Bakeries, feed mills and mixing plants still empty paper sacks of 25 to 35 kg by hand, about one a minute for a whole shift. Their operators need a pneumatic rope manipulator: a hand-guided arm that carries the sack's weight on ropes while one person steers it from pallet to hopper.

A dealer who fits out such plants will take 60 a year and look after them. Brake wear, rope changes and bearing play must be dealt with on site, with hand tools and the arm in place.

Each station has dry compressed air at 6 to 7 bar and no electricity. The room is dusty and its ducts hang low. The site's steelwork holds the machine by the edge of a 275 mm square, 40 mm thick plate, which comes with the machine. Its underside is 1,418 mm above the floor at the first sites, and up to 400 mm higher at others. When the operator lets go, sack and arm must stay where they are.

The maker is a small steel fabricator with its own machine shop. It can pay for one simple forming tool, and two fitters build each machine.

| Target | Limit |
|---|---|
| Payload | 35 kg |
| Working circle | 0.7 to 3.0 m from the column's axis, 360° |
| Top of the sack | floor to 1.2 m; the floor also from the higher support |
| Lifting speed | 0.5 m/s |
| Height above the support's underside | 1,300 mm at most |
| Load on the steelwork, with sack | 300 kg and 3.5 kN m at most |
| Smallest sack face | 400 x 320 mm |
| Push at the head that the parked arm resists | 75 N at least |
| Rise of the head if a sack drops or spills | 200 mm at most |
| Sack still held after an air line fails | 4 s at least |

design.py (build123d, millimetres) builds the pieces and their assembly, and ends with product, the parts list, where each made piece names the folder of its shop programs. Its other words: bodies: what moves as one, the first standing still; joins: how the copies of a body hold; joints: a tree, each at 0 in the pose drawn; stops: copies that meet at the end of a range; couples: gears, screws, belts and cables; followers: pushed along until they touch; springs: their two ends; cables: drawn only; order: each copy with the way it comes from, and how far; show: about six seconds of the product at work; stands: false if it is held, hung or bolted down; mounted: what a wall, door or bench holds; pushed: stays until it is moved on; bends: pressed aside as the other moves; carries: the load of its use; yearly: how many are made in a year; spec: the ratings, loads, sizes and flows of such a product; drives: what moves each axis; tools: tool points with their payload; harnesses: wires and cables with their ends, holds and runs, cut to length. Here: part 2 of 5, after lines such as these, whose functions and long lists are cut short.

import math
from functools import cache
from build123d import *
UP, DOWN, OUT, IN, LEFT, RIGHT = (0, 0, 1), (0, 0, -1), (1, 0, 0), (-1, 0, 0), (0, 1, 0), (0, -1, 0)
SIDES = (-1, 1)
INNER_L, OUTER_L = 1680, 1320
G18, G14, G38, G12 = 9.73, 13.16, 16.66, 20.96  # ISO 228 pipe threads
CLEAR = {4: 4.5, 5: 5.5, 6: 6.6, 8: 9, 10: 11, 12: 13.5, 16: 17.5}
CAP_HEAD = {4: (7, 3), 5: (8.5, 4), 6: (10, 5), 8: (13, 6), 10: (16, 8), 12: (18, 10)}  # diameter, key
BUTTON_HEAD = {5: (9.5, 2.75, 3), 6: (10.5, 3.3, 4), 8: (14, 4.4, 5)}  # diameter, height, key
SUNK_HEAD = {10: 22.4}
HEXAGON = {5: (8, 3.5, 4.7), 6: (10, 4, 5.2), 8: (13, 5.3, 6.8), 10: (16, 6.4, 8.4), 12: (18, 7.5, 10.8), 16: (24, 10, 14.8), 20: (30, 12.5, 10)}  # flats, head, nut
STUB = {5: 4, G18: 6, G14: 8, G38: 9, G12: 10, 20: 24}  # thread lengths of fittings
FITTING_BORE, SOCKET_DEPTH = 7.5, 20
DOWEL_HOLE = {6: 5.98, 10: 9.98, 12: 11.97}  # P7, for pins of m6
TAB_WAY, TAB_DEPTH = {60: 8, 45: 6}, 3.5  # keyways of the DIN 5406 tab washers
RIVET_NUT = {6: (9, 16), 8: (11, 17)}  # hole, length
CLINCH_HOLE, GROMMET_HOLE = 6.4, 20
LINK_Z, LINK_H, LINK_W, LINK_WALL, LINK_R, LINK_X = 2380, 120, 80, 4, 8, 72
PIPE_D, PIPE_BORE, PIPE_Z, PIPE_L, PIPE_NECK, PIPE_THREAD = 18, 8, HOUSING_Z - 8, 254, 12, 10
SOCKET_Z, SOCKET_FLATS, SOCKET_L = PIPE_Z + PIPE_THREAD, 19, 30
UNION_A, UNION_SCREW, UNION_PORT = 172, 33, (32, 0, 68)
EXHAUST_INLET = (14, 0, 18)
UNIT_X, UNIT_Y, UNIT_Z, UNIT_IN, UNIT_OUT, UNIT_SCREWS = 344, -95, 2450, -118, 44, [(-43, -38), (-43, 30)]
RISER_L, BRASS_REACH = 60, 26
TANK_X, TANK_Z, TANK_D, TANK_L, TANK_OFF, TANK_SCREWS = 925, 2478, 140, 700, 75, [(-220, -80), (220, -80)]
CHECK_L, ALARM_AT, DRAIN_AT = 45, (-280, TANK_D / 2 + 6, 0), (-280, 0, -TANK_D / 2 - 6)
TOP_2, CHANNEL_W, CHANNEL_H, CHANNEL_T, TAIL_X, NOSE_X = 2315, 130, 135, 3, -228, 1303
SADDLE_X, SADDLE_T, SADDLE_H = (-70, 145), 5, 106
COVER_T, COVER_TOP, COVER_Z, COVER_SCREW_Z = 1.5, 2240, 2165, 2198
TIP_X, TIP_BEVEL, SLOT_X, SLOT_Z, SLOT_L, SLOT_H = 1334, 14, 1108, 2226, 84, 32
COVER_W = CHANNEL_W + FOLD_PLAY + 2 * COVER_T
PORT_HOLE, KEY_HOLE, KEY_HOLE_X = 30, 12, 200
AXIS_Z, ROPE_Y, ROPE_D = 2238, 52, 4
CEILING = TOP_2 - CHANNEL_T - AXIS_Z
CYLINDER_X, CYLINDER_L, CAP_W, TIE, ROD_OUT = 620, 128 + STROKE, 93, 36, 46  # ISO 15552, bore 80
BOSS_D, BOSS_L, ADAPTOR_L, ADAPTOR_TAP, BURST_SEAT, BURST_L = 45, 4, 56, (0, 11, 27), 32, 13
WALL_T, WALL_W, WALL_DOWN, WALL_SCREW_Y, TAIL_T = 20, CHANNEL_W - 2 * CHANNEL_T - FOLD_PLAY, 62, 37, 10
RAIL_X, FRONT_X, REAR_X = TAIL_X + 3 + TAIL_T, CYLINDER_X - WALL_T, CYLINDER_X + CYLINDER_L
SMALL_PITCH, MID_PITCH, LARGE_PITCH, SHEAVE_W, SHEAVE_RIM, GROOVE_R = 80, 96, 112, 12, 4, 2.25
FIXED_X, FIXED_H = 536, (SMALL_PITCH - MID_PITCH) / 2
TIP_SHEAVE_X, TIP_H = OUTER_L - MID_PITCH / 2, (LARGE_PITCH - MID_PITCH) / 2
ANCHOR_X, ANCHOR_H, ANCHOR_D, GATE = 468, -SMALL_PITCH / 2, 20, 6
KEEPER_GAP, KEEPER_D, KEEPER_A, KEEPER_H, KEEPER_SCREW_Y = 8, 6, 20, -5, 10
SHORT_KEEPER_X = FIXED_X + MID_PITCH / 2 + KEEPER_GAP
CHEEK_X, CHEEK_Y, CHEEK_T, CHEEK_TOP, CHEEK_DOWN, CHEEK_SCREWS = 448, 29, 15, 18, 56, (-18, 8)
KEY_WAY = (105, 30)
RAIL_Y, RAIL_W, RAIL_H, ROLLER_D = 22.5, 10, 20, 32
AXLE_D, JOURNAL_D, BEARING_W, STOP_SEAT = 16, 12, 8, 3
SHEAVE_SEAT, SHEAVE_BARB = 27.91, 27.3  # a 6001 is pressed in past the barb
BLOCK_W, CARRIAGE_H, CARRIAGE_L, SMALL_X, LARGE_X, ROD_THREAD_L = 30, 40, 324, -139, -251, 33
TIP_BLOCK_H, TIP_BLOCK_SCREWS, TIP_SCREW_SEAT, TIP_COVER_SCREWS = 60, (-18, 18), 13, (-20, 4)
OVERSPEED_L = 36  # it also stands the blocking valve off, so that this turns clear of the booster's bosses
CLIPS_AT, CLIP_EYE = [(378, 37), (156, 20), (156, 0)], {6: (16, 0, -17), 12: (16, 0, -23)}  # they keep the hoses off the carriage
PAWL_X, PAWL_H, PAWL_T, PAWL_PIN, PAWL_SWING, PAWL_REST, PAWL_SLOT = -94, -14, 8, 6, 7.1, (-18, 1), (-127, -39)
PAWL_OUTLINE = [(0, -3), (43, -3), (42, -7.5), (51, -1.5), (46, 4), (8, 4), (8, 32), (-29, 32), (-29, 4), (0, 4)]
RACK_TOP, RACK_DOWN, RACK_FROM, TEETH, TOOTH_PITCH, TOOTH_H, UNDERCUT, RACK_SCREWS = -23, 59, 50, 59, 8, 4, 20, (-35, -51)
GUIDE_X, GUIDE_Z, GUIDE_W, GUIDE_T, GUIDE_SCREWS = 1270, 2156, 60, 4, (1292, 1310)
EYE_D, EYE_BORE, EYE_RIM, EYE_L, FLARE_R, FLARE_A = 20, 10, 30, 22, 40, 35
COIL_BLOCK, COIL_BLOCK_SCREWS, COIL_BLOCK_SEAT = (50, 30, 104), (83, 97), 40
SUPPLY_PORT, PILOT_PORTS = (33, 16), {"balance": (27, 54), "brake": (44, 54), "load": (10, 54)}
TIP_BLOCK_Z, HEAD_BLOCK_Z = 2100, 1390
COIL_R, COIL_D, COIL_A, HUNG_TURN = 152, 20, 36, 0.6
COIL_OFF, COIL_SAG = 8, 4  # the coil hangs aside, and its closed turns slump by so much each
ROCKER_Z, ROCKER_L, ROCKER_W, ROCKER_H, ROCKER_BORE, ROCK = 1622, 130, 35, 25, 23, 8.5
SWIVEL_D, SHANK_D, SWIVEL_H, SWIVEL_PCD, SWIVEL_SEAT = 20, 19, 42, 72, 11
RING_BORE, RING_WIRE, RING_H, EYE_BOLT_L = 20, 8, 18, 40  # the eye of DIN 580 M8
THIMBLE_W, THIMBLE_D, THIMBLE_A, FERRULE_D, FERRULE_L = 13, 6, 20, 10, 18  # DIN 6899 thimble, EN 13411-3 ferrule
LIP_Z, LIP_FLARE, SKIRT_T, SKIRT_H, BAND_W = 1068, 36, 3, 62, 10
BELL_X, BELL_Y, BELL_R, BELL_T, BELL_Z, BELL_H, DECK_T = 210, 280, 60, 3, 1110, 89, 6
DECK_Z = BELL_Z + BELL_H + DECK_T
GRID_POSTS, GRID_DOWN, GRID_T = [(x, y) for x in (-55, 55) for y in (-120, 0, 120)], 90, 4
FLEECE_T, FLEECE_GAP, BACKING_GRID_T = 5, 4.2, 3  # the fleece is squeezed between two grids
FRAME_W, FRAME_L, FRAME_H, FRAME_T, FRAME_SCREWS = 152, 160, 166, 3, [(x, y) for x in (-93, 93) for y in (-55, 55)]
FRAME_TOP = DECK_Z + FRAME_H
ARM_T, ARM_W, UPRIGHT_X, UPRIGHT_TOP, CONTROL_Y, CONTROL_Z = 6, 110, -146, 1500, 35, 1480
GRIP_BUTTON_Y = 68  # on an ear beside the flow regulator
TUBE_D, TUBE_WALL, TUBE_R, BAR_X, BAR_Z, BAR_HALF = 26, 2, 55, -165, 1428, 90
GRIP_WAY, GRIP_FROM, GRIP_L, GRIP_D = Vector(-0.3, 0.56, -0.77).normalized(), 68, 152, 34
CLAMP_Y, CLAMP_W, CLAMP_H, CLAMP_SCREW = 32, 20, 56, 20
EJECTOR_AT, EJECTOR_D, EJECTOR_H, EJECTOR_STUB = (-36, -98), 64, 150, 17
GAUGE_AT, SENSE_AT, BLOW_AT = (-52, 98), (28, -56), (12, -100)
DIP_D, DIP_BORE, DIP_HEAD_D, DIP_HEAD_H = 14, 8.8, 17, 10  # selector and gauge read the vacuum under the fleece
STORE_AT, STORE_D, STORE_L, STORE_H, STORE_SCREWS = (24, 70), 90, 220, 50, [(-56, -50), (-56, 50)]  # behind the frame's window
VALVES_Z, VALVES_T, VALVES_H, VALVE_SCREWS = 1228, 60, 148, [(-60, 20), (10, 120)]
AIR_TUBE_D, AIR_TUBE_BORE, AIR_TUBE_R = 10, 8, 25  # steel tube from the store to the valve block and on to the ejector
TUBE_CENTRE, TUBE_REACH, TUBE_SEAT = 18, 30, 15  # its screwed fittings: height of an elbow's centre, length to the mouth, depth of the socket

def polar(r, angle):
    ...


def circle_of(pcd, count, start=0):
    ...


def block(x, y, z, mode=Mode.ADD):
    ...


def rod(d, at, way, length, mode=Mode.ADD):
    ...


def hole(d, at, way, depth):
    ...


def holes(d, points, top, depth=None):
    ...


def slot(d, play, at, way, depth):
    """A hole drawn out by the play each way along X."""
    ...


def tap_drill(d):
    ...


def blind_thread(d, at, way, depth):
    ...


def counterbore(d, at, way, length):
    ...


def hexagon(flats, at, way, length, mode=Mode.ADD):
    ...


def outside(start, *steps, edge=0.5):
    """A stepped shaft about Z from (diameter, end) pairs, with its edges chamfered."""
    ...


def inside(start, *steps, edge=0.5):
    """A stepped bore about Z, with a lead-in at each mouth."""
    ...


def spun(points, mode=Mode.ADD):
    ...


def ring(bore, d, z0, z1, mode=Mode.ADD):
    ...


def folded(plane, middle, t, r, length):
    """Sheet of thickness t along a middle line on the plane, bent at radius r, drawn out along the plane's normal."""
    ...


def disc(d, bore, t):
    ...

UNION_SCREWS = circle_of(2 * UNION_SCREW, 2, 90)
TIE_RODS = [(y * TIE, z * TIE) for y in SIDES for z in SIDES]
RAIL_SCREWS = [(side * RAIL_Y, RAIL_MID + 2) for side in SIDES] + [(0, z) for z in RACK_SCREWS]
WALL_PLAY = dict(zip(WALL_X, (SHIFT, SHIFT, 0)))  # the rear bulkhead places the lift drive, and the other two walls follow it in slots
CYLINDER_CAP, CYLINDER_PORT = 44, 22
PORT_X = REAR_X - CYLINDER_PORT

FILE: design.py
def make_lift_cover():
    y, z, top = (COVER_W - COVER_T) / 2, COVER_T / 2, COVER_TOP - COVER_Z
    with BuildPart() as cover:
        folded(Plane.YZ.offset(TAIL_X), [(-y, top), (-y, z), (y, z), (y, top)], COVER_T, 2, NOSE_X - TAIL_X)
        block((SADDLE_X[0] - 1, SADDLE_X[1] + 1), (-COVER_W, COVER_W), (TOP_2 - SADDLE_H - 1 - COVER_Z, top), Mode.SUBTRACT)
        block((SLOT_X - SLOT_L / 2 - 4, PORT_X + PORT_HOLE / 2 + 4), (-COVER_W, 0), (SLOT_Z - SLOT_H / 2 - 4 - COVER_Z, top), Mode.SUBTRACT)
        block((REAR_X + WALL_T - 3, NOSE_X), (-50, 50), (0, COVER_T), Mode.SUBTRACT)
        holes(CLEAR[5], [(OUTER_L - COIL_R + COIL_OFF, COIL_OFF)], COVER_T)
        for x, play in WALL_PLAY.items():
            slot(6, play, (x, -COVER_W, COVER_SCREW_Z - COVER_Z), LEFT, 2 * COVER_W)
    return cover.part


def make_tip_cover():
    x, y, back, top = COVER_T / 2, (CHANNEL_W - COVER_T) / 2, NOSE_X + 0.5 - TIP_X, TOP_2 - COVER_Z
    knee = top - TIP_BEVEL
    with BuildPart() as cover:
        folded(Plane.XY, [(back, -y), (x, -y), (x, y), (back, y)], COVER_T, 2, knee - 4)
        folded(Plane.XZ.offset(4 - y), [(x, knee - 10), (x, knee - x), (x - TIP_BEVEL, top - x), (back, top - x)], COVER_T, 2, 2 * y - 8)
        with BuildSketch(*[Plane.XZ.offset(side * y - x) for side in SIDES]):
            Polygon((back, knee - 4), (-3, knee - 4), (-3, knee + 1), (-TIP_BEVEL, top - 2), (back, top - 2), align=None)
        extrude(amount=COVER_T)
        for z in TIP_COVER_SCREWS:
            hole(CLEAR[5], (0, 0, AXIS_Z + TIP_H + z - COVER_Z), OUT, COVER_T)
    return cover.part


def wall_blank(t, down=WALL_DOWN):
    """A cross wall of the outer link, lying flat: X across the link, Y up, Z along the link."""
    half = WALL_W / 2
    corners = [(-half, -down), (half, -down), (half, CEILING - 4), (half - 4, CEILING), (4 - half, CEILING), (-half, CEILING - 4)]
    extrude(Face(Wire.make_polygon(corners)), t, dir=UP)
    for side in SIDES:
        blind_thread(5, (side * half, COVER_SCREW_Z - AXIS_Z, t / 2), (-side, 0, 0), 9)


def bulkhead():
    wall_blank(WALL_T)
    with BuildSketch(mode=Mode.PRIVATE) as hose_way:
        with Locations((0, CEILING)):
            RectangleRounded(52, 2 * CEILING - CAP_W - 2, 7)
    extrude(hose_way.sketch, WALL_T, mode=Mode.SUBTRACT)
    for side in SIDES:
        hole(10, (side * ROPE_Y, LARGE_PITCH / 2, 0), UP, WALL_T)
        blind_thread(8, (side * WALL_SCREW_Y, CEILING, WALL_T / 2), RIGHT, 16)


def make_front_bulkhead():
    with BuildPart() as wall:
        bulkhead()
        hole(BOSS_D + 0.4, (0, 0, 0), UP, WALL_T)
        for x, y in RAIL_SCREWS:
            counterbore(5, (x, y, WALL_T), DOWN, WALL_T)
        for x, y in TIE_RODS:
            counterbore(10, (x, y, 0), UP, WALL_T)
        for side in SIDES:
            for z in CHEEK_SCREWS:
                counterbore(6, (side * (CHEEK_Y + CHEEK_T / 2), z, WALL_T), DOWN, WALL_T)
    return wall.part


def make_rear_bulkhead():
    with BuildPart() as wall:
        bulkhead()
        for x, y in TIE_RODS:
            counterbore(10, (x, y, WALL_T), DOWN, WALL_T)
        hole(BOSS_D + 0.4, (0, 0, 0), UP, BOSS_L + 0.5)  # for the rear spigot of ISO 15552
        for z in TIP_BLOCK_SCREWS:
            hole(CLEAR[8], (0, TIP_H + z, 0), UP, WALL_T)
            hole(CAP_HEAD[8][0] + 2, (0, TIP_H + z, 0), UP, TIP_SCREW_SEAT)
        holes(5, [(0, TIP_BLOCK_Z + z - AXIS_Z) for z in COIL_BLOCK_SCREWS], WALL_T)
    return wall.part


def make_tail_plate():
    with BuildPart() as wall:
        wall_blank(TAIL_T, AXIS_Z - COVER_Z - 2.5)
        hole(6, (0, 0, 0), UP, TAIL_T)
        for x, y in RAIL_SCREWS:
            counterbore(5, (x, y, 0), UP, TAIL_T)
        for side in SIDES:
            blind_thread(5, (side * WALL_SCREW_Y, CEILING, TAIL_T / 2), RIGHT, 11)
    return wall.part


def make_guide_rail():
    length = FRONT_X - RAIL_X
    with BuildPart() as rail:
        block((0, length), (-RAIL_W / 2, RAIL_W / 2), (-RAIL_H / 2, RAIL_H / 2))
        blind_thread(5, (0, 0, 2), OUT, 13)
        blind_thread(5, (length, 0, 2), IN, 13)
    return rail.part


def make_catch_rack():
    """X along the link, Y up."""
    root, lean = RACK_TOP - TOOTH_H, TOOTH_H * math.tan(math.radians(UNDERCUT))
    teeth = [p for k in range(TEETH) for p in ((RACK_FROM + k * TOOTH_PITCH + lean, RACK_TOP), (RACK_FROM + k * TOOTH_PITCH, root))]
    with BuildPart() as rack:
        with BuildSketch():
            Polygon((RACK_FROM - TOOTH_PITCH, root), (RAIL_X, root), (RAIL_X, -RACK_DOWN), (FRONT_X, -RACK_DOWN), (FRONT_X, root), *teeth[::-1], align=None)
        extrude(amount=PAWL_T)
        for z in RACK_SCREWS:
            blind_thread(5, (RAIL_X, z, PAWL_T / 2), OUT, 13)
            blind_thread(5, (FRONT_X, z, PAWL_T / 2), IN, 13)
    return rack.part


def make_catch_pawl():
    with BuildPart() as pawl:
        with BuildSketch():
            Polygon(*PAWL_OUTLINE, align=None)
            Circle(PAWL_PIN)
        extrude(amount=PAWL_T)
        hole(PAWL_PIN + 0.1, (0, 0, 0), UP, PAWL_T)
    return pawl.part


def make_cheek():
    """Carries a fixed sheave and a rope's anchor; X from the front bulkhead, Y up."""
    end, middle = CHEEK_X - FRONT_X, CHEEK_T / 2
    with BuildPart() as cheek:
        block((end, 0), (-CHEEK_DOWN, CHEEK_TOP), (0, CHEEK_T))
        with BuildSketch():
            with Locations((0, -CHEEK_DOWN)):
                RectangleRounded(2 * KEY_WAY[0], 2 * KEY_WAY[1], 7)  # way for the key of the cylinder's screw
        extrude(amount=CHEEK_T, mode=Mode.SUBTRACT)
        holes(AXLE_D, [(FIXED_X - FRONT_X, FIXED_H), (ANCHOR_X - FRONT_X, ANCHOR_H)], CHEEK_T)
        hole(KEEPER_D, (SHORT_KEEPER_X - FRONT_X, KEEPER_H, 0), UP, CHEEK_T)
        hole(6, (FIXED_X - FRONT_X, CHEEK_TOP, middle), RIGHT, CHEEK_TOP - FIXED_H)
        hole(6, (end, ANCHOR_H, middle), OUT, ANCHOR_X - CHEEK_X)
        for z in CHEEK_SCREWS:
            blind_thread(6, (0, z, middle), IN, 14)
    return cheek.part


SEAT_Y = ROPE_Y - BEARING_W / 2
CLIP_Y, AXLE_END = SEAT_Y + BEARING_W, SEAT_Y + BEARING_W + 3.5


def make_axle():
    with BuildPart() as axle:
        outside(-AXLE_END, (JOURNAL_D, -SEAT_Y), (AXLE_D - 0.04, SEAT_Y), (JOURNAL_D, AXLE_END))
        for z in (CLIP_Y, -CLIP_Y - 1.1):
            ring(11.5, JOURNAL_D, z, z + 1.1, Mode.SUBTRACT)  # DIN 471 12
    return axle.part


def make_stub_axle():
    with BuildPart() as axle:
        outside(CHEEK_Y, (AXLE_D - 0.04, SEAT_Y), (JOURNAL_D, AXLE_END))
        ring(11.5, JOURNAL_D, CLIP_Y, CLIP_Y + 1.1, Mode.SUBTRACT)  # DIN 471 12
    return axle.part


def make_rope_anchor():
    way = ROPE_D + 0.5
    with BuildPart() as anchor:  # the rope is laid into the slot, its stop drawn into the seat on either side, and a set screw shuts the slot
        outside(CHEEK_Y, (AXLE_D - 0.04, CHEEK_Y + CHEEK_T), (ANCHOR_D, AXLE_END))
        hole(way, (-ANCHOR_D, 0, ROPE_Y), OUT, 2 * ANCHOR_D)
        block((-ANCHOR_D, ANCHOR_D), (0, ANCHOR_D), (ROPE_Y - way / 2, ROPE_Y + way / 2), Mode.SUBTRACT)
        for side in SIDES:
            hole(9.2, (side * STOP_SEAT, 0, ROPE_Y), (side, 0, 0), ANCHOR_D)
        hole(4, (0, GATE, AXLE_END), DOWN, AXLE_END - ROPE_Y)
    return anchor.part


def sheave(pitch):
    rim, centre = pitch / 2 + SHEAVE_RIM, (pitch - ROPE_D) / 2 + GROOVE_R
    with BuildPart() as wheel:
        outside(-SHEAVE_W / 2, (2 * rim, SHEAVE_W / 2))
        inside(-SHEAVE_W / 2, (SHEAVE_BARB, BEARING_W / 2), (24, SHEAVE_W / 2), edge=0.7)
        hole(SHEAVE_SEAT, (0, 0, -BEARING_W / 2), UP, BEARING_W)
        with BuildSketch(Plane.XZ):
            with Locations((centre, 0)):
                Circle(GROOVE_R)
            flank = centre + polar(GROOVE_R, 110)[0], polar(GROOVE_R, 110)[1]
            mouth = flank[1] + (rim + 1 - flank[0]) * math.tan(math.radians(20))
            Polygon((flank[0], -flank[1]), (rim + 1, -mouth), (rim + 1, mouth), flank, align=None)
        revolve(axis=Axis.Z, mode=Mode.SUBTRACT)
    return wheel.part


def make_small_sheave():
    return sheave(SMALL_PITCH)


def make_middle_sheave():
    return sheave(MID_PITCH)


def make_large_sheave():
    return sheave(LARGE_PITCH)


def make_roller():
    with BuildPart() as roller:
        outside(BLOCK_W / 2 + 0.2, (ROLLER_D + 6, RAIL_Y - RAIL_W / 2 - 0.3), (ROLLER_D, CHEEK_Y - 1))
        inside(BLOCK_W / 2 + 0.2, (AXLE_D + 0.1, CHEEK_Y - 1))
    return roller.part


CARRIAGE_KEEPERS = (SMALL_X - SMALL_PITCH / 2 - KEEPER_GAP, LARGE_X - LARGE_PITCH / 2 - KEEPER_GAP)
TIP_KEEPER = polar(MID_PITCH / 2 + KEEPER_GAP, KEEPER_A)
PAWL_PINS = [(PAWL_X, PAWL_H), (PAWL_X + PAWL_REST[0], PAWL_H + PAWL_REST[1])]


def make_carriage():
    with BuildPart() as carriage:
        block((-CARRIAGE_L, 0), (-BLOCK_W / 2, BLOCK_W / 2), (-CARRIAGE_H / 2, CARRIAGE_H / 2))
        blind_thread(20, (0, 0, 0), IN, ROD_THREAD_L)  # M20 x 1.5 of the piston rod
        for x, keeper in zip((SMALL_X, LARGE_X), CARRIAGE_KEEPERS):
            hole(AXLE_D, (x, -BLOCK_W / 2, 0), LEFT, BLOCK_W)
            hole(KEEPER_D + 0.1, (keeper, -BLOCK_W / 2, KEEPER_H), LEFT, BLOCK_W)
            hole(6, (x, 0, CARRIAGE_H / 2), DOWN, CARRIAGE_H / 2)
            hole(4, (keeper, KEEPER_SCREW_Y, -CARRIAGE_H / 2), UP, CARRIAGE_H / 2 + KEEPER_H)
        slot(PAWL_T + 0.6, (PAWL_SLOT[1] - PAWL_SLOT[0] - PAWL_T - 0.6) / 2, (sum(PAWL_SLOT) / 2, 0, CARRIAGE_H / 2), DOWN, CARRIAGE_H)
        for x, z in PAWL_PINS:
            hole(DOWEL_HOLE[PAWL_PIN], (x, -BLOCK_W / 2, z), LEFT, BLOCK_W)
    return carriage.part


def make_tip_block():
    back, front = REAR_X + WALL_T - TIP_SHEAVE_X, TIP_X - TIP_SHEAVE_X
    with BuildPart() as nose:
        block((back, front), (-BLOCK_W / 2, BLOCK_W / 2), (-TIP_BLOCK_H / 2, TIP_BLOCK_H / 2))
        hole(AXLE_D, (0, -BLOCK_W / 2, 0), LEFT, BLOCK_W)
        hole(KEEPER_D + 0.1, (TIP_KEEPER[0], -BLOCK_W / 2, TIP_KEEPER[1]), LEFT, BLOCK_W)
        hole(4, (TIP_KEEPER[0], 0, TIP_KEEPER[1]), UP, TIP_BLOCK_H / 2)
        for x in GUIDE_SCREWS:
            blind_thread(6, (x - TIP_SHEAVE_X, 0, -TIP_BLOCK_H / 2), UP, 14)
        hole(6, (0, 0, TIP_BLOCK_H / 2), DOWN, TIP_BLOCK_H / 2)
        for z in TIP_BLOCK_SCREWS:
            blind_thread(8, (back, 0, z), OUT, 21)
        for z in TIP_COVER_SCREWS:
            blind_thread(5, (front, 0, z), IN, 11)
    return nose.part


GUIDE_H = AXIS_Z + TIP_H - TIP_BLOCK_H / 2 - GUIDE_Z


def make_rope_guide():
    x, low, high = GUIDE_X + GUIDE_T / 2, GUIDE_T / 2, GUIDE_H - GUIDE_T / 2
    with BuildPart() as guide:
        folded(Plane.XZ.offset(-GUIDE_W / 2), [(OUTER_L, low), (x, low), (x, high), (OUTER_L, high)], GUIDE_T, GUIDE_T, GUIDE_W)
        with BuildSketch():
            with Locations((OUTER_L, 0)):
                SlotCenterToCenter(2 * ROPE_Y, EYE_RIM + 2, rotation=90)
        extrude(amount=GUIDE_T)
        holes(EYE_D, [(OUTER_L, side * ROPE_Y) for side in SIDES], GUIDE_T)
        holes(CLEAR[6], [(x, 0) for x in GUIDE_SCREWS], GUIDE_H)
        holes(KEY_HOLE, [(x, 0) for x in GUIDE_SCREWS], GUIDE_T)
    return guide.part


def make_guide_bush():
    top, centre = GUIDE_T + 4, Vector(EYE_BORE / 2 + FLARE_R, 1 - EYE_L + FLARE_R * math.sin(math.radians(FLARE_A)))
    with BuildPart() as bush:
        outside(-EYE_L, (EYE_RIM, 0), (EYE_D - 0.3, top))
        with BuildSketch(Plane.XZ):
            with BuildLine():
                flare = CenterArc(centre, FLARE_R, 180, FLARE_A)
                Polyline(flare @ 1, flare @ 1 + Vector(1, -1), (0, -EYE_L), (0, top), (EYE_BORE / 2 + 1, top), (EYE_BORE / 2, top - 1), flare @ 0)
            make_face()
        revolve(axis=Axis.Z, mode=Mode.SUBTRACT)
        ring(19, EYE_D, GUIDE_T + 0.2, GUIDE_T + 1.5, Mode.SUBTRACT)  # DIN 471 20
    return bush.part


def make_coil_block():
    width, t, height = COIL_BLOCK
    with BuildPart() as manifold:
        block((0, width), (-t / 2, t / 2), (0, height))
        hole(G12, (SUPPLY_PORT[0], -t / 2, SUPPLY_PORT[1]), LEFT, t)
        for x, z in PILOT_PORTS.values():
            hole(tap_drill(5), (x, -t / 2, z), LEFT, t)
            for side in SIDES:
                hole(5, (x, side * t / 2, z), (0, -side, 0), STUB[5] + 3)
        for z in COIL_BLOCK_SCREWS:
            hole(CLEAR[5], (0, 0, z), OUT, width)
            hole(CAP_HEAD[5][0] + 1.5, (COIL_BLOCK_SEAT, 0, z), OUT, width)
    return manifold.part


# ---------------------------------------------------------------- hanger and head
SWIVEL_SCREWS, SWIVEL_Z = circle_of(SWIVEL_PCD, 4, 45), FRAME_TOP + ARM_T
DIP_TUBES, STORE_HOLES = [SENSE_AT, GAUGE_AT], [(STORE_AT[0] + x, STORE_AT[1] + y) for x, y in STORE_SCREWS]


def make_rocker():
    with BuildPart() as rocker:  # it tilts until its bore meets the swivel pin, so one rope alone holds the head
        Box(ROCKER_W, ROCKER_L, ROCKER_H)
        holes(ROCKER_BORE, [(0, 0)], ROCKER_H / 2, ROCKER_H)
        holes(CLEAR[8], [(0, -ROPE_Y), (0, ROPE_Y)], ROCKER_H / 2, ROCKER_H)
        hole(10, (-ROCKER_W / 2, 0, 0), OUT, ROCKER_W)
    return rocker.part


def make_rocker_pin():
    with BuildPart() as pin:
        outside(-4, (16, 0), (9.92, ROCKER_W - 0.5), (8, ROCKER_W + 14))
        ring(6.2, 8, ROCKER_W - 0.5, ROCKER_W + 1.5, Mode.SUBTRACT)  # thread relief
    return pin.part


def make_swivel_pin():
    eye = ROCKER_Z - SWIVEL_Z
    with BuildPart() as pin:  # the bearings pass the shank loosely; their seat is h6, and masked for plating
        outside(3, (26, SWIVEL_SEAT), (SHANK_D, eye + 16))
        spun([(0, SWIVEL_SEAT), (SWIVEL_D / 2, SWIVEL_SEAT), (SWIVEL_D / 2, SWIVEL_SEAT + 28), (SHANK_D / 2, SWIVEL_SEAT + 30), (0, SWIVEL_SEAT + 30)])
        ring(19, SWIVEL_D, SWIVEL_SEAT + 24, SWIVEL_SEAT + 25.3, Mode.SUBTRACT)  # DIN 471 20
        hole(10, (-SWIVEL_D, 0, eye), OUT, 2 * SWIVEL_D)
    return pin.part


def make_swivel_housing():
    with BuildPart() as housing:
        outside(0, (98, 8), (56, SWIVEL_H))
        inside(0, (41.99, SWIVEL_SEAT + 24), (34, SWIVEL_H))  # seat of two 6004
        holes(CLEAR[6], SWIVEL_SCREWS, 8)
    return housing.part


def make_head_frame():
    x, foot, low, high = (FRAME_W - FRAME_T) / 2, BELL_X / 2 - 2, FRAME_T / 2, FRAME_H - FRAME_T / 2
    with BuildPart() as frame:
        folded(Plane.XZ.offset(-FRAME_L / 2), [(-foot, low), (-x, low), (-x, high), (x, high), (x, low), (foot, low)], FRAME_T, 4, FRAME_L)
        with BuildSketch(Plane.YZ):
            with Locations((0, 92)):
                RectangleRounded(112, 84, 16)
        extrude(amount=-FRAME_W, mode=Mode.SUBTRACT)
        holes(CLEAR[6], FRAME_SCREWS, FRAME_T)
        holes(CLEAR[6], SWIVEL_SCREWS, FRAME_H, FRAME_T)
        for y, z in VALVE_SCREWS:
            hole(CLEAR[5], (FRAME_W / 2, y, VALVES_Z + z - DECK_Z), IN, FRAME_T)
    return frame.part


def make_handle_arm():
    x = UPRIGHT_X + ARM_T / 2
    with BuildPart() as arm:
        folded(Plane.XZ.offset(-ARM_W / 2), [(FRAME_W / 2 - 10, ARM_T / 2), (x, ARM_T / 2), (x, UPRIGHT_TOP - FRAME_TOP)], ARM_T, 8, ARM_W)
        fillet(arm.edges().filter_by(Axis.X).group_by(Axis.Z)[-1], 12)
        with BuildSketch(Plane.YZ.offset(UPRIGHT_X)):
            with Locations((0, CONTROL_Z - FRAME_TOP)):
                RectangleRounded(GRIP_BUTTON_Y + 18, 2 * (UPRIGHT_TOP - CONTROL_Z), 12, align=(Align.MIN, Align.CENTER))
        extrude(amount=ARM_T)
        hole(G38, (UPRIGHT_X, GRIP_BUTTON_Y, CONTROL_Z - FRAME_TOP), OUT, ARM_T)
        holes(CLEAR[6], SWIVEL_SCREWS, ARM_T)
        for z in COIL_BLOCK_SCREWS:
            hole(5, (UPRIGHT_X, 0, HEAD_BLOCK_Z + z - FRAME_TOP), OUT, ARM_T)
        for side in SIDES:
            hole(G38, (UPRIGHT_X, side * CONTROL_Y, CONTROL_Z - FRAME_TOP), OUT, ARM_T)
            for z in (-CLAMP_SCREW, CLAMP_SCREW):
                hole(6, (UPRIGHT_X, side * CLAMP_Y, BAR_Z + z - FRAME_TOP), OUT, ARM_T)
    return arm.part


def make_handlebar():
    ends = [Vector(0, side * BAR_HALF, 0) + Vector(GRIP_WAY.X, side * GRIP_WAY.Y, GRIP_WAY.Z) * (GRIP_FROM + GRIP_L - 5) for side in SIDES]
    with BuildPart() as bar:
        with BuildLine() as path:
            FilletPolyline(ends[0], (0, -BAR_HALF, 0), (0, BAR_HALF, 0), ends[1], radius=TUBE_R)
        with BuildSketch(Plane(ends[0], z_dir=Vector(0, -BAR_HALF, 0) - ends[0])):
            Circle(TUBE_D / 2)
            Circle(TUBE_D / 2 - TUBE_WALL, mode=Mode.SUBTRACT)
        sweep(path=path.wire())
    return bar.part


def make_bar_clamp():
    depth = UPRIGHT_X - BAR_X
    with BuildPart() as clamp:  # two halves stay 1 mm apart, so the screws squeeze the tube
        block((-CLAMP_H / 2, CLAMP_H / 2), (0.5, depth), (-CLAMP_W / 2, CLAMP_W / 2))
        hole(TUBE_D, (0, 0, -CLAMP_W / 2), UP, CLAMP_W)
        for side in SIDES:
            hole(CLEAR[6], (side * CLAMP_SCREW, 0, 0), LEFT, depth)
    return clamp.part


def make_store_tube():
    """X and Y as on the head, from the corner of its bend."""
    start = (STORE_AT[0] + TUBE_REACH - TUBE_SEAT - FRAME_W / 2 - STORE_BEND[0], 0, 0)
    end = (0, VALVE_PORTS["store"][0][1] + TUBE_REACH - TUBE_SEAT - STORE_BEND[1], 0)
    with BuildPart() as tube:
        with BuildLine() as path:
            FilletPolyline(start, (0, 0, 0), end, radius=AIR_TUBE_R)
        with BuildSketch(Plane(start, z_dir=OUT)):
            Circle(AIR_TUBE_D / 2)
            Circle(AIR_TUBE_BORE / 2, mode=Mode.SUBTRACT)
        sweep(path=path.wire())
    return tube.part


def make_ejector_tube():
    with BuildPart() as tube:
        disc(AIR_TUBE_D, AIR_TUBE_BORE, FRAME_W / 2 + VALVE_PORTS["ejector"][0][0] - EJECTOR_AT[0] - 2 * (TUBE_REACH - TUBE_SEAT))
    return tube.part


def make_bell_deck():
    with BuildPart() as deck:
        with BuildSketch():
            RectangleRounded(BELL_X, BELL_Y, BELL_R)
        extrude(amount=DECK_T)
        for d, points in ((6, FRAME_SCREWS + GRID_POSTS + STORE_HOLES), (G12, [EJECTOR_AT]), (DIP_D + 0.2, DIP_TUBES), (G18, [BLOW_AT])):
            holes(d, points, DECK_T)
    return deck.part


def make_bell_wall():
    x, y = (BELL_X - BELL_T) / 2, (BELL_Y - BELL_T) / 2
    with BuildPart() as wall:
        folded(Plane.XY, [(-x, 0), (-x, y), (x, y), (x, 0)], BELL_T, BELL_R - BELL_T, BELL_H)
    return wall.part


def bell_shape(*rows):
    """A solid through (z, offset) outlines that run parallel to the bell's wall."""
    with BuildPart(mode=Mode.PRIVATE) as shape:
        for z, grow in rows:
            with BuildSketch(Plane.XY.offset(z)):
                RectangleRounded(BELL_X + 2 * grow, BELL_Y + 2 * grow, BELL_R + grow)
        loft(ruled=True)
    return shape.part


SKIRT_INSIDE = [(0, LIP_FLARE - 4), (BELL_Z - LIP_Z - 2, -BELL_T), (BELL_Z - LIP_Z, -BELL_T)]
SKIRT_CUFF = [(BELL_Z - LIP_Z, -0.5), (SKIRT_H, -0.5)]  # the band squeezes it onto the wall
SKIRT_OUTSIDE = [(0, LIP_FLARE), (BELL_Z - LIP_Z + 1, SKIRT_T), (SKIRT_H, SKIRT_T)]


def make_suction_skirt():
    with BuildPart() as skirt:
        add(bell_shape(*SKIRT_OUTSIDE))
        add(bell_shape(*SKIRT_INSIDE), mode=Mode.SUBTRACT)
        add(bell_shape(*SKIRT_CUFF), mode=Mode.SUBTRACT)
    return skirt.part


def make_grid_post():
    with BuildPart() as post:
        outside(-GRID_DOWN, (12, FLEECE_GAP + BACKING_GRID_T - GRID_DOWN), (20, 0))
        blind_thread(6, (0, 0, 0), DOWN, 12)
        blind_thread(6, (0, 0, -GRID_DOWN), UP, 12)
    return post.part


def make_dip_tube():
    foot = -DECK_T - GRID_DOWN
    with BuildPart() as tube:  # welded through the deck; G1/8 in both ends
        outside(foot, (DIP_D, 0), (DIP_HEAD_D, DIP_HEAD_H))
        hole(DIP_BORE, (0, 0, foot), UP, DIP_HEAD_H - foot)
        for z, way in ((foot, UP), (DIP_HEAD_H, DOWN)):
            hole(G18, (0, 0, z), way, STUB[G18] + 2)
    return tube.part


def make_filter_fleece():
    with BuildPart() as fleece:
        with BuildSketch():
            RectangleRounded(BELL_X - 2 * BELL_T + 1, BELL_Y - 2 * BELL_T + 1, BELL_R - BELL_T + 0.5)  # its rim presses on the bell's wall
        extrude(amount=FLEECE_T)
        holes(11.5, GRID_POSTS, FLEECE_T)
        holes(DIP_D - 1, DIP_TUBES, FLEECE_T)  # it closes round posts and tubes
    return fleece.part


def bell_grid(t, post_hole):
    with BuildPart() as grid:
        with BuildSketch():
            RectangleRounded(BELL_X - 2 * BELL_T - 2, BELL_Y - 2 * BELL_T - 2, BELL_R - BELL_T - 1)
            with GridLocations(28, 28, 3, 9):
                Circle(10, mode=Mode.SUBTRACT)
            with GridLocations(-2 * GAUGE_AT[0], 2 * GAUGE_AT[1], 2, 2):
                Circle(9, mode=Mode.SUBTRACT)
            with GridLocations(152, 28, 2, 7):
                Circle(10, mode=Mode.SUBTRACT)
        extrude(amount=t)
        holes(post_hole, GRID_POSTS, t)
    return grid.part


def make_support_grid():
    return bell_grid(GRID_T, CLEAR[6])


def make_backing_grid():
    return bell_grid(BACKING_GRID_T, 12.6)


# ---------------------------------------------------------------- standard parts
@cache
def cap_screw(d, length):
    head, key = CAP_HEAD[d]
    with BuildPart() as screw:
        spun([(0, -length), (d / 2, -length), (d / 2, 0), (head / 2, 0), (head / 2, 0.9 * d), (head / 2 - 0.1 * d, d), (0, d)])
        hexagon(key, (0, 0, d), DOWN, 0.55 * d, Mode.SUBTRACT)
    return screw.part


@cache
def button_screw(d, length):
    head, high, key = BUTTON_HEAD[d]
    with BuildPart() as screw:
        spun([(0, -length), (d / 2, -length), (d / 2, 0), (head / 2, 0), (head / 2, 0.15 * high), (0.45 * head, 0.4 * high), (0.6 * key, high), (0, high)])
        hexagon(key, (0, 0, high), DOWN, 0.6 * high, Mode.SUBTRACT)
    return screw.part


@cache
def sunk_screw(d, length):
    with BuildPart() as screw:
        spun([(0, -length), (d / 2, -length), (d / 2, (d - SUNK_HEAD[d]) / 2), (SUNK_HEAD[d] / 2, 0), (0, 0)])
        hexagon(0.6 * d, (0, 0, 0), DOWN, 0.36 * d, Mode.SUBTRACT)
    return screw.part


@cache
def hex_bolt(d, length):
    with BuildPart() as bolt:
        hexagon(HEXAGON[d][0], (0, 0, 0), UP, HEXAGON[d][1])
        rod(d, (0, 0, 0), DOWN, length)
    return bolt.part


@cache
def set_screw(d, length):
    with BuildPart() as screw:
        rod(d, (0, 0, 0), DOWN, length)
        hexagon(d / 2, (0, 0, 0), DOWN, 0.4 * length, Mode.SUBTRACT)
    return screw.part


@cache
def nut(d, insert=False):
    flats, _, high = HEXAGON[d]
    with BuildPart() as part:
        hexagon(flats, (0, 0, 0), UP, high)
        if insert:
            rod(0.88 * flats, (0, 0, high), UP, 0.3 * d)
        hole(d, (0, 0, 0), UP, 2 * high)
    return part.part


@cache
def plain_ring(bore, d, t):
    with BuildPart() as part:
        disc(d, bore, t)
    return part.part


@cache
def rivet_nut(d):
    with BuildPart() as part:  # without its sunk head and the fold behind the wall
        ring(d, RIVET_NUT[d][0], -RIVET_NUT[d][1], 0)
    return part.part


def make_clinch_nut():
    with BuildPart() as part:
        ring(5, CLINCH_HOLE, -0.9, 0)
        ring(5, 8.7, 0, 2)
    return part.part


@cache
def plain_pin(d, length):
    with BuildPart() as part:
        outside(0, (d, length), edge=0.4)
    return part.part


@cache
def o_ring(bore, cord):
    with BuildPart() as part:
        Torus((bore + cord) / 2, cord / 2)
    return part.part


@cache
def circlip(groove, d, t):
    with BuildPart() as clip:
        disc(d, groove, t)
        block((0, d), (-1, 1), (0, t), Mode.SUBTRACT)
    return clip.part


@cache
def tapered(size, cup):
    """Cone with its rollers, or cup, of a tapered roller bearing; the cone's back face is at z = 0."""
    bore, d, width, cup_width, corner = size
    small, large = d / 2 - 0.35 * width, d / 2 - 2.5
    with BuildPart() as part:
        if cup:
            spun([(large, width - cup_width), (d / 2, width - cup_width), (d / 2, width), (small, width)])
        else:
            spun([(bore / 2, corner), (bore / 2 + corner, 0), (bore / 2 + 7, 0), (large - 0.04, width - cup_width), (small - 0.04, width), (bore / 2, width)])
    return part.part


@cache
def lock_nut(d, across, high):
    with BuildPart() as part:  # DIN 981
        disc(across, d, high)
        with PolarLocations(across / 2, 4):
            Box(6, 7, 3 * high, mode=Mode.SUBTRACT)
    return part.part


def tab_washer(d, across, t):
    with BuildPart() as washer:  # without the outer tabs, one of which is bent into the nut
        disc(across, d + 0.2, t)
        block((0.2 - TAB_WAY[d] / 2, TAB_WAY[d] / 2 - 0.2), (d / 2 - 2.5, d / 2 + 1), (0, t))
    return washer.part


@cache
def lip_seal(bore, d, t):
    with BuildPart() as seal:
        spun([(bore / 2, 1), (bore / 2 + 2, 1), (bore / 2 + 3, t - 2), (d / 2 - 2, t - 2), (d / 2 - 2, 0), (d / 2, 0), (d / 2, t), (bore / 2 + 1.5, t), (bore / 2, 2)])
    return seal.part


@cache
def grommet(bore):
    with BuildPart() as part:
        outside(-LINK_WALL - 1.5, (GROMMET_HOLE + 3, -LINK_WALL), (GROMMET_HOLE, 0), (GROMMET_HOLE + 6, 3))
        hole(bore, (0, 0, 3), DOWN, 12)
    return part.part


def blanking_plug(d, wall):
    with BuildPart() as plug:
        outside(-wall - 1.2, (d + 0.8, -wall), (d, 0), (d + 5, 1.5), edge=0.2)
        hole(d - 2, (0, 0, 0), DOWN, wall + 1.2)
    return plug.part


def make_grease_nipple():
    with BuildPart() as nipple:
        outside(-5.5, (6, 0), (4.5, 6), (6.5, 10), edge=0.6)
        hexagon(7, (0, 0, 0), UP, 3)
    return nipple.part

def make_slot_grommet():
    with BuildPart() as grommet:
        for z, grow, t, mode in ((0, 5, 1.5, Mode.ADD), (-CHANNEL_T, 0, CHANNEL_T, Mode.ADD), (-CHANNEL_T - 1.5, 5, 1.5, Mode.ADD), (-CHANNEL_T - 1.5, -3, CHANNEL_T + 3, Mode.SUBTRACT)):
            with BuildSketch(Plane.XY.offset(z)):
                SlotOverall(SLOT_L + grow, SLOT_H + grow)
            extrude(amount=t, mode=mode)
    return grommet.part


def make_buffer():
    with BuildPart() as buffer:  # the carriage meets it 3 mm before the stroke ends
        outside(-8, (6, 0), (20, 8))
    return buffer.part


def make_eye_bolt():
    with BuildPart() as bolt:
        outside(-EYE_BOLT_L, (8, 0), (20, 6), edge=0.6)
        with Locations((0, 0, RING_H)):
            Torus((RING_BORE + RING_WIRE) / 2, RING_WIRE / 2, rotation=(0, 90, 0))
    return bolt.part


def make_rope_eye():
    """The rope round its thimble, and the pressed ferrule; it rocks every way in the eye bolt, so the rope leaves it straight."""
    r = (THIMBLE_W + THIMBLE_D) / 2
    (x, z), tip = polar(r, THIMBLE_A), r / math.sin(math.radians(THIMBLE_A))
    with BuildPart() as eye:
        with BuildSketch(Plane((x, 0, z), z_dir=(-x, 0, tip - z))):
            Circle(THIMBLE_D / 2)
        revolve(axis=Axis.Y, revolution_arc=180 + 2 * THIMBLE_A)
        outside(tip - 6, (FERRULE_D, tip - 6 + FERRULE_L))
        for side in SIDES:
            rod(THIMBLE_D, (side * x, 0, z), (-side * x, 0, tip - z), math.hypot(x, tip - z))
    return eye.part


def make_cable_tie():
    with BuildPart() as tie:
        with BuildSketch(Plane.XZ):
            SlotOverall(2 * COIL_D + 2.4, COIL_D + 2.4, rotation=90)
            with Locations((-COIL_D / 2 - 3, 0)):
                Rectangle(6, 6)
            SlotOverall(2 * COIL_D, COIL_D, rotation=90, mode=Mode.SUBTRACT)
        extrude(amount=2.4, both=True)
    return tie.part


def make_coil_hanger():
    top = COVER_Z - coil_point(HUNG_TURN).Z
    with BuildPart() as hanger:
        add(make_cable_tie())
        outside(COIL_D + 0.2, (8, top), (5, top + 9), edge=0.3)
    return hanger.part


def make_skirt_band():
    with BuildPart() as band:
        add(bell_shape((0, SKIRT_T + 0.7), (BAND_W, SKIRT_T + 0.7)))
        block((BELL_X / 2, BELL_X / 2 + SKIRT_T + 10), (-12, 12), (0, BAND_W))  # worm housing
        add(bell_shape((0, SKIRT_T), (BAND_W, SKIRT_T)), mode=Mode.SUBTRACT)
    return band.part


@cache
def hose_clip(d):
    (x, _, z), r = CLIP_EYE[d], d / 2 + 3
    with BuildPart() as clip:
        block((-6, x + 6), (-r, r), (-3, 0))
        block((x - 6, x + 6), (-r, r), (z - r, 0))
        hole(d, (x - 6, 0, z), OUT, 12)
        hole(CLEAR[5], (0, 0, 0), DOWN, 3)
    return clip.part


# ---------------------------------------------------------------- air fittings; the port's face is at z = 0
def fitting_sizes(thread, hose):
    """Diameter of the body, height of an elbow's centre, and length to the mouth."""
    return hose + 4, hose / 2 + 9, hose + 12


@cache
def push_in(thread, hose, elbow=False, tee=False):
    body, centre, reach = fitting_sizes(thread, hose)
    way = min(hose - 2, thread - 2.5, FITTING_BORE)
    with BuildPart() as fitting:
        rod(thread, (0, 0, 0), DOWN, STUB[thread])
        hexagon(max(round(thread + 1), body - 1), (0, 0, 0), UP, 5)
        mouths = [((reach, 0, centre), IN)] * elbow + [((0, reach, centre), RIGHT)] * tee or [((0, 0, reach), DOWN)]
        rod(body, (0, 0, 5), UP, (centre + body / 2 + 0.5 if elbow else reach) - 5)
        for at, inward in mouths * elbow:
            rod(body - 0.6, at, inward, reach)
        for at, inward in mouths:
            hole(way - 0.4, at, inward, reach)
        hole(way, (0, 0, -STUB[thread]), UP, STUB[thread] + centre + way / 2 * elbow)
    return fitting.part


@cache
def barb(thread, d, length):
    with BuildPart() as tail:
        outside(-STUB[thread], (thread, 0), (d, length), edge=0.4)
        hole(min(thread - 2.5, FITTING_BORE), (0, 0, length), DOWN, length + STUB[thread])
    return tail.part


@cache
def nut_fitting(thread, hose, flats, length, tail=0.7):
    with BuildPart() as fitting:  # its union nut clamps the hose on the tail inside it; a steel tube needs no tail
        hexagon(flats, (0, 0, 0), UP, length)
        ring(flats - 2, 2 * flats, length / 4, length / 3, Mode.SUBTRACT)
        ring(tail * hose, hose, length / 2, length, Mode.SUBTRACT)
        rod(thread, (0, 0, 0), DOWN, STUB[thread])
        hole(min(thread - 2.5, 0.6 * hose), (0, 0, length), DOWN, length + STUB[thread])
    return fitting.part


def make_tube_elbow():
    mouth_at = (TUBE_REACH, 0, TUBE_CENTRE)
    with BuildPart() as elbow:  # the cutting ring under its nut grips the tube
        rod(G14, (0, 0, 0), DOWN, STUB[G14])
        block((-8, 8), (-8, 8), (0, TUBE_CENTRE + 8))
        rod(14, mouth_at, IN, TUBE_REACH)
        hexagon(19, mouth_at, IN, 14)
        hole(AIR_TUBE_D, mouth_at, IN, TUBE_SEAT)
        hole(FITTING_BORE, mouth_at, IN, TUBE_REACH)
        hole(FITTING_BORE, (0, 0, -STUB[G14]), UP, STUB[G14] + TUBE_CENTRE + 3)
    return elbow.part


def make_inlet_elbow():
    with BuildPart() as elbow:  # the threaded barrel holds the collet for the inner hose
        add(push_in(20, 12, True))
        hexagon(24, (0, 0, 0), UP, 5)
        hole(FITTING_BORE, (0, 0, 0), UP, 5)
        hole(12.4, (0, 0, -STUB[20]), UP, SOCKET_DEPTH)
    return elbow.part


def make_pipe_socket():
    with BuildPart() as socket:
        hexagon(SOCKET_FLATS, (0, 0, 0), DOWN, 14)
        rod(17, (0, 0, 0), DOWN, SOCKET_L)
        hole(G14, (0, 0, 0), DOWN, 12)
        hole(FITTING_BORE, (0, 0, 0), DOWN, SOCKET_L)
    return socket.part


BLOCKING_OUT, BLOCKING_PILOT = (0, 0, 52), (10, -12.5, 38)


def make_blocking_valve():
    with BuildPart() as valve:
        rod(G14, (0, 0, 0), DOWN, STUB[G14])
        hexagon(17, (0, 0, 0), UP, 10)
        block((-18, 18), (BLOCKING_PILOT[1], -BLOCKING_PILOT[1]), (10, BLOCKING_OUT[2]))
        rod(7, (18, 0, 24), OUT, 1.5)  # the manual release, under a hatch
        hole(FITTING_BORE, BLOCKING_OUT, DOWN, 80)
        hole(5, BLOCKING_PILOT, LEFT, 8)
    return valve.part


def make_overspeed_valve():
    with BuildPart() as valve:
        rod(G14, (0, 0, 0), DOWN, STUB[G14])
        hexagon(19, (0, 0, 0), UP, OVERSPEED_L)
        hole(G14, (0, 0, OVERSPEED_L), DOWN, STUB[G14] + 2)
        hole(FITTING_BORE, (0, 0, OVERSPEED_L), DOWN, 2 * OVERSPEED_L)
    return valve.part


def make_pilot_tee():
    body, centre, reach = fitting_sizes(5, 6)
    with BuildPart() as tee:
        add(push_in(5, 6, True))
        rod(body - 0.6, (-reach, 0, centre), OUT, reach - 2)
        hole(4, (-reach, 0, centre), OUT, 2 * reach)
    return tee.part


def make_port_adaptor():
    with BuildPart() as adaptor:
        outside(-STUB[G38], (G38, 0), (21, ADAPTOR_L))
        hexagon(2 * ADAPTOR_TAP[1], (0, 0, ADAPTOR_L), DOWN, ADAPTOR_L - ADAPTOR_TAP[2] + 6)
        hole(G38, (0, 0, BURST_SEAT), UP, ADAPTOR_L)
        hole(9, (0, 0, ADAPTOR_L), DOWN, 2 * ADAPTOR_L)
        hole(5, ADAPTOR_TAP, RIGHT, ADAPTOR_TAP[1])
    return adaptor.part


def make_burst_valve():
    with BuildPart() as valve:  # a cartridge; without its sprung poppet
        outside(0, (G38, BURST_L))
        hexagon(10, (0, 0, BURST_L), DOWN, 4, Mode.SUBTRACT)
        hole(8, (0, 0, 0), UP, BURST_L)
    return valve.part


def make_quick_exhaust():
    with BuildPart() as valve:  # the barrel below, the pilot line at the side, the sintered exhaust above
        outside(-STUB[G18], (G18, 0), (14, 6), (24, 30), (18, 48))
        rod(15, EXHAUST_INLET, IN, EXHAUST_INLET[0])
        hole(G18, EXHAUST_INLET, IN, STUB[G18] + 2)
        hole(6, EXHAUST_INLET, IN, EXHAUST_INLET[0])
        hole(7, (0, 0, 24), DOWN, 30)
    return valve.part


def make_check_valve():
    with BuildPart() as valve:
        rod(G38, (0, 0, 0), DOWN, STUB[G38])
        hexagon(22, (0, 0, 0), UP, CHECK_L)
        hole(G38, (0, 0, CHECK_L), DOWN, STUB[G38] + 2)
        hole(9, (0, 0, CHECK_L), DOWN, 2 * CHECK_L)
    return valve.part


def make_vacuum_check():
    with BuildPart() as valve:
        hexagon(26, (0, 0, 0), DOWN, 46)
        hole(G12, (0, 0, 0), DOWN, 14)
        hole(15, (0, 0, 0), DOWN, 46)
    return valve.part


ALARM_PILOT, WHISTLE_AT = (16, 0, 42), (0, 12.5, 26)


def make_alarm_valve():
    with BuildPart() as valve:
        rod(G14, (0, 0, 0), DOWN, STUB[G14])
        hexagon(17, (0, 0, 0), UP, 8)
        block((-ALARM_PILOT[0], ALARM_PILOT[0]), (-WHISTLE_AT[1], WHISTLE_AT[1]), (8, 52))
        hole(6, (0, 0, 30), DOWN, 40)
        hole(6, ALARM_PILOT, IN, 12)
        hole(G18, WHISTLE_AT, RIGHT, 11)
    return valve.part


def make_drain_cock():
    with BuildPart() as cock:
        outside(-STUB[G14], (G14, 0), (9, 18))
        hexagon(17, (0, 0, 0), UP, 7)
        block((-14, 14), (-1.5, 1.5), (10, 18))
    return cock.part


TEE_PORTS = {"shoulder": ((27, 17, 12), OUT, 10), "elbow": ((-27, 17, 12), IN, 8), "pilot": ((0, 42, 12), LEFT, 6)}


def make_brake_tee():
    middle = Vector(0, 17, 12)
    with BuildPart() as tee:
        block((-8, 8), (-8, middle.Y + 4), (0, 5))
        rod(18, middle - (9, 0, 0), OUT, 18)
        for at, way, hose in TEE_PORTS.values():
            rod(hose + 7, middle, way, (middle - at).length)
        for at, way, hose in TEE_PORTS.values():
            hole(hose - 2, middle, way, (middle - at).length)
        hole(CLEAR[6], (0, 0, 0), UP, 5)
    return tee.part


@cache
def make_brass_elbow():
    with BuildPart() as elbow:  # street elbow: male below, female along X
        rod(G38, (0, 0, 0), DOWN, STUB[G38])
        rod(23, (0, 0, 0), UP, BRASS_REACH + 12)
        rod(22, (0, 0, BRASS_REACH), OUT, BRASS_REACH)
        hole(G38, (BRASS_REACH, 0, BRASS_REACH), IN, STUB[G38] + 2)
        hole(11, (BRASS_REACH, 0, BRASS_REACH), IN, BRASS_REACH)
        hole(12, (0, 0, BRASS_REACH + 6), DOWN, 2 * BRASS_REACH)
    return elbow.part


def make_riser():
    with BuildPart() as riser:
        outside(-STUB[G38], (G38, 0), (20, RISER_L))
        hexagon(22, (0, 0, RISER_L), DOWN, 16)
        hole(G38, (0, 0, RISER_L), DOWN, STUB[G38] + 2)
        hole(11, (0, 0, RISER_L), DOWN, 2 * RISER_L)
    return riser.part


def make_hose_coupling():
    with BuildPart() as coupling:
        outside(-STUB[G38], (G38, 0), (18, 62), (25, 108), (20, 140))
        hexagon(22, (0, 0, 0), UP, 10)
        hexagon(24, (0, 0, 50), UP, 12)
        hole(FITTING_BORE, (0, 0, -STUB[G38]), UP, 160)
    return coupling.part


def make_dust_screen():
    with BuildPart() as screen:  # lies within a hole of the grid, where the sack can't shut it; its sintered disc is left out
        rod(G18, (0, 0, 0), DOWN, STUB[G18])
        hexagon(12, (0, 0, 0), UP, 3)
        hole(6, (0, 0, 3), DOWN, 3 + STUB[G18])
    return screen.part


def make_silencer(thread, d, length):
    with BuildPart() as silencer:
        outside(-STUB[thread], (thread, 0), (d, length))
        hole(thread - 5, (0, 0, -STUB[thread]), UP, STUB[thread] + length - 3)
        hole(5, (-d, 0, length - 7), OUT, 2 * d)
    return silencer.part


# ---------------------------------------------------------------- bought units
def make_union_body():
    with BuildPart() as body:
        outside(0, (78, 6), (50, 48), (2 * UNION_PORT[0] - 8, 88), edge=1.5)
        rod(30, (0, 0, UNION_PORT[2]), OUT, UNION_PORT[0])
        hole(22.1, (0, 0, 0), UP, 50)
        hole(30.1, (0, 0, 9.95), UP, 10.1)
        hole(12, (0, 0, 0), UP, 76)
        hole(G12, UNION_PORT, IN, 12)
        hole(11, UNION_PORT, IN, UNION_PORT[0])
        holes(CLEAR[5], UNION_SCREWS, 6)
    return body.part


def make_union_stem():
    foot = PIPE_Z + PIPE_L - PIPE_THREAD - LINK_Z
    with BuildPart() as stem:
        rod(22, (0, 0, foot), UP, 50 - foot)
        rod(30, (0, 0, 10), UP, 10)  # the bearing that holds it in the body
        hole(G14, (0, 0, foot), UP, 12)
        hole(PIPE_BORE, (0, 0, foot), UP, 50 - foot)
    return stem.part


UNIT_SOCKETS = [(60, (0, 0, -48), UP), (45, (0, 0, 52), DOWN), (20, ((UNIT_IN - 48) / 2, 0, 44), DOWN)]  # threads of bowl and bonnets
SLIDE_AT = (UNIT_IN + 20, -34, -2)


def make_air_unit():
    """Lockable shut-off valve and filter-regulator on their wall bracket; X is the way of the air."""
    back = -UNIT_Y - LINK_W / 2
    with BuildPart() as unit:
        block((-38, UNIT_OUT), (-38, 38), (-48, 52))
        block((UNIT_IN, -48), (-34, 34), (-44, 44))
        fillet(unit.edges().filter_by(Axis.Z), 6)
        block((-48, -38), (-30, back), (-22, 18))
        block((-52, -34), (back - 5, back), (-48, 40))
        for x, z in UNIT_SCREWS:
            hole(CLEAR[6], (x, back, z), RIGHT, 5)
            hole(12, (x, back - 5, z), RIGHT, 2 * back)
        hole(G38, (UNIT_IN, 0, 0), OUT, 12)
        hole(G38, (UNIT_OUT, 0, 0), IN, 12)
        hole(11, (UNIT_IN, 0, 0), OUT, UNIT_OUT - UNIT_IN)
        hole(10, SLIDE_AT, LEFT, 10)
        for d, at, way in UNIT_SOCKETS:
            hole(d, at, way, 12)
    return unit.part


def make_filter_bowl():
    with BuildPart() as bowl:
        outside(-215, (10, -204), (18, -192), (68, -60), (75, -48), (60, -38), edge=2)
        hole(52, (0, 0, -38), DOWN, 148)
        with BuildSketch(Plane.XZ.offset(32)):
            with Locations((0, -125)):
                SlotOverall(84, 10, rotation=90)  # sight window
        extrude(amount=4, mode=Mode.SUBTRACT)
    return bowl.part


@cache
def knob(d, high, bonnet):
    with BuildPart() as part:
        outside(0, (d, high), edge=d / 16)
        rod(bonnet, (0, 0, 0), DOWN, 10)
        holes(d / 12, circle_of(d, 12), high, 0.4 * high)
    return part.part


def make_lockout_slide():
    with BuildPart() as slide:
        with BuildSketch(Plane.XZ):
            SlotOverall(76, 28, rotation=90)
        extrude(amount=8)
        rod(10, (0, 0, 0), LEFT, 10)
        hole(8, (0, 0, -24), RIGHT, 8)
    return slide.part


TANK_BOSSES = [(ALARM_AT, RIGHT), (DRAIN_AT, UP)]


def make_reservoir():
    with BuildPart() as tank:
        rod(TANK_D, (-TANK_L / 2, 0, 0), OUT, TANK_L)
        fillet(tank.edges().filter_by(GeomType.CIRCLE), 20)
        for x, z in TANK_SCREWS:
            block((x - 12, x + 12), (-TANK_OFF, 3 - TANK_OFF), (z - 10, 10))
            block((x - 12, x + 12), (-TANK_OFF, 0), (-10, 10))
            hole(CLEAR[6], (x, -TANK_OFF, z), LEFT, 3)
        for at, way in TANK_BOSSES:
            rod(24, at, way, 10)
            hole(G14, at, way, 12)
        hole(TANK_D - 4, (16 - TANK_L / 2, 0, 0), OUT, TANK_L - 32)
        hole(G38, (-TANK_L / 2, 0, 0), OUT, TANK_L)
    return tank.part


STORE_PORT = (0, STORE_L / 2, STORE_H)


def make_head_store():
    with BuildPart() as tank:
        rod(STORE_D, STORE_PORT, RIGHT, STORE_L)
        fillet(tank.edges().filter_by(GeomType.CIRCLE), 10)
        for x, y in STORE_SCREWS:
            block((x - 8, 18), (y - 9, y + 9), (0, 3))
            block((-18, 18), (y - 9, y + 9), (0, STORE_H))
            hole(CLEAR[6], (x, y, 0), UP, 3)
        hole(STORE_D - 4, (0, STORE_L / 2 - 10, STORE_H), RIGHT, STORE_L - 18)
        hole(G14, STORE_PORT, RIGHT, 12)
    return tank.part


CYLINDER_PORTS = [((CYLINDER_PORT, 0, -CAP_W / 2), UP), ((CYLINDER_L - CYLINDER_PORT, -CAP_W / 2, 0), LEFT)]


def make_cylinder():
    """X from the face at the rod's end; the rod leaves toward -X."""
    with BuildPart() as cylinder:
        for x in (0, CYLINDER_L - CYLINDER_CAP):
            block((x, x + CYLINDER_CAP), (-CAP_W / 2, CAP_W / 2), (-CAP_W / 2, CAP_W / 2))
        fillet(cylinder.edges().filter_by(Axis.X), 9)
        rod(86, (0, 0, 0), OUT, CYLINDER_L)
        rod(BOSS_D, (0, 0, 0), IN, 33)
        rod(BOSS_D, (CYLINDER_L, 0, 0), OUT, BOSS_L)
        for y, z in TIE_RODS:
            rod(10, (0, y, z), OUT, CYLINDER_L)
            hole(10, (0, y, z), OUT, 18)
            hole(10, (CYLINDER_L, y, z), IN, 18)
        hole(80, (CYLINDER_CAP, 0, 0), OUT, CYLINDER_L - 2 * CYLINDER_CAP)
        hole(25.06, (-33, 0, 0), OUT, 80)
        for x, (at, way) in zip((12, CYLINDER_L - CYLINDER_CAP), CYLINDER_PORTS):
            hole(36, (x, 0, 0), OUT, CYLINDER_CAP - 12)
            hole(G38, at, way, 12)
            hole(10, at, way, CAP_W / 2)
    return cylinder.part
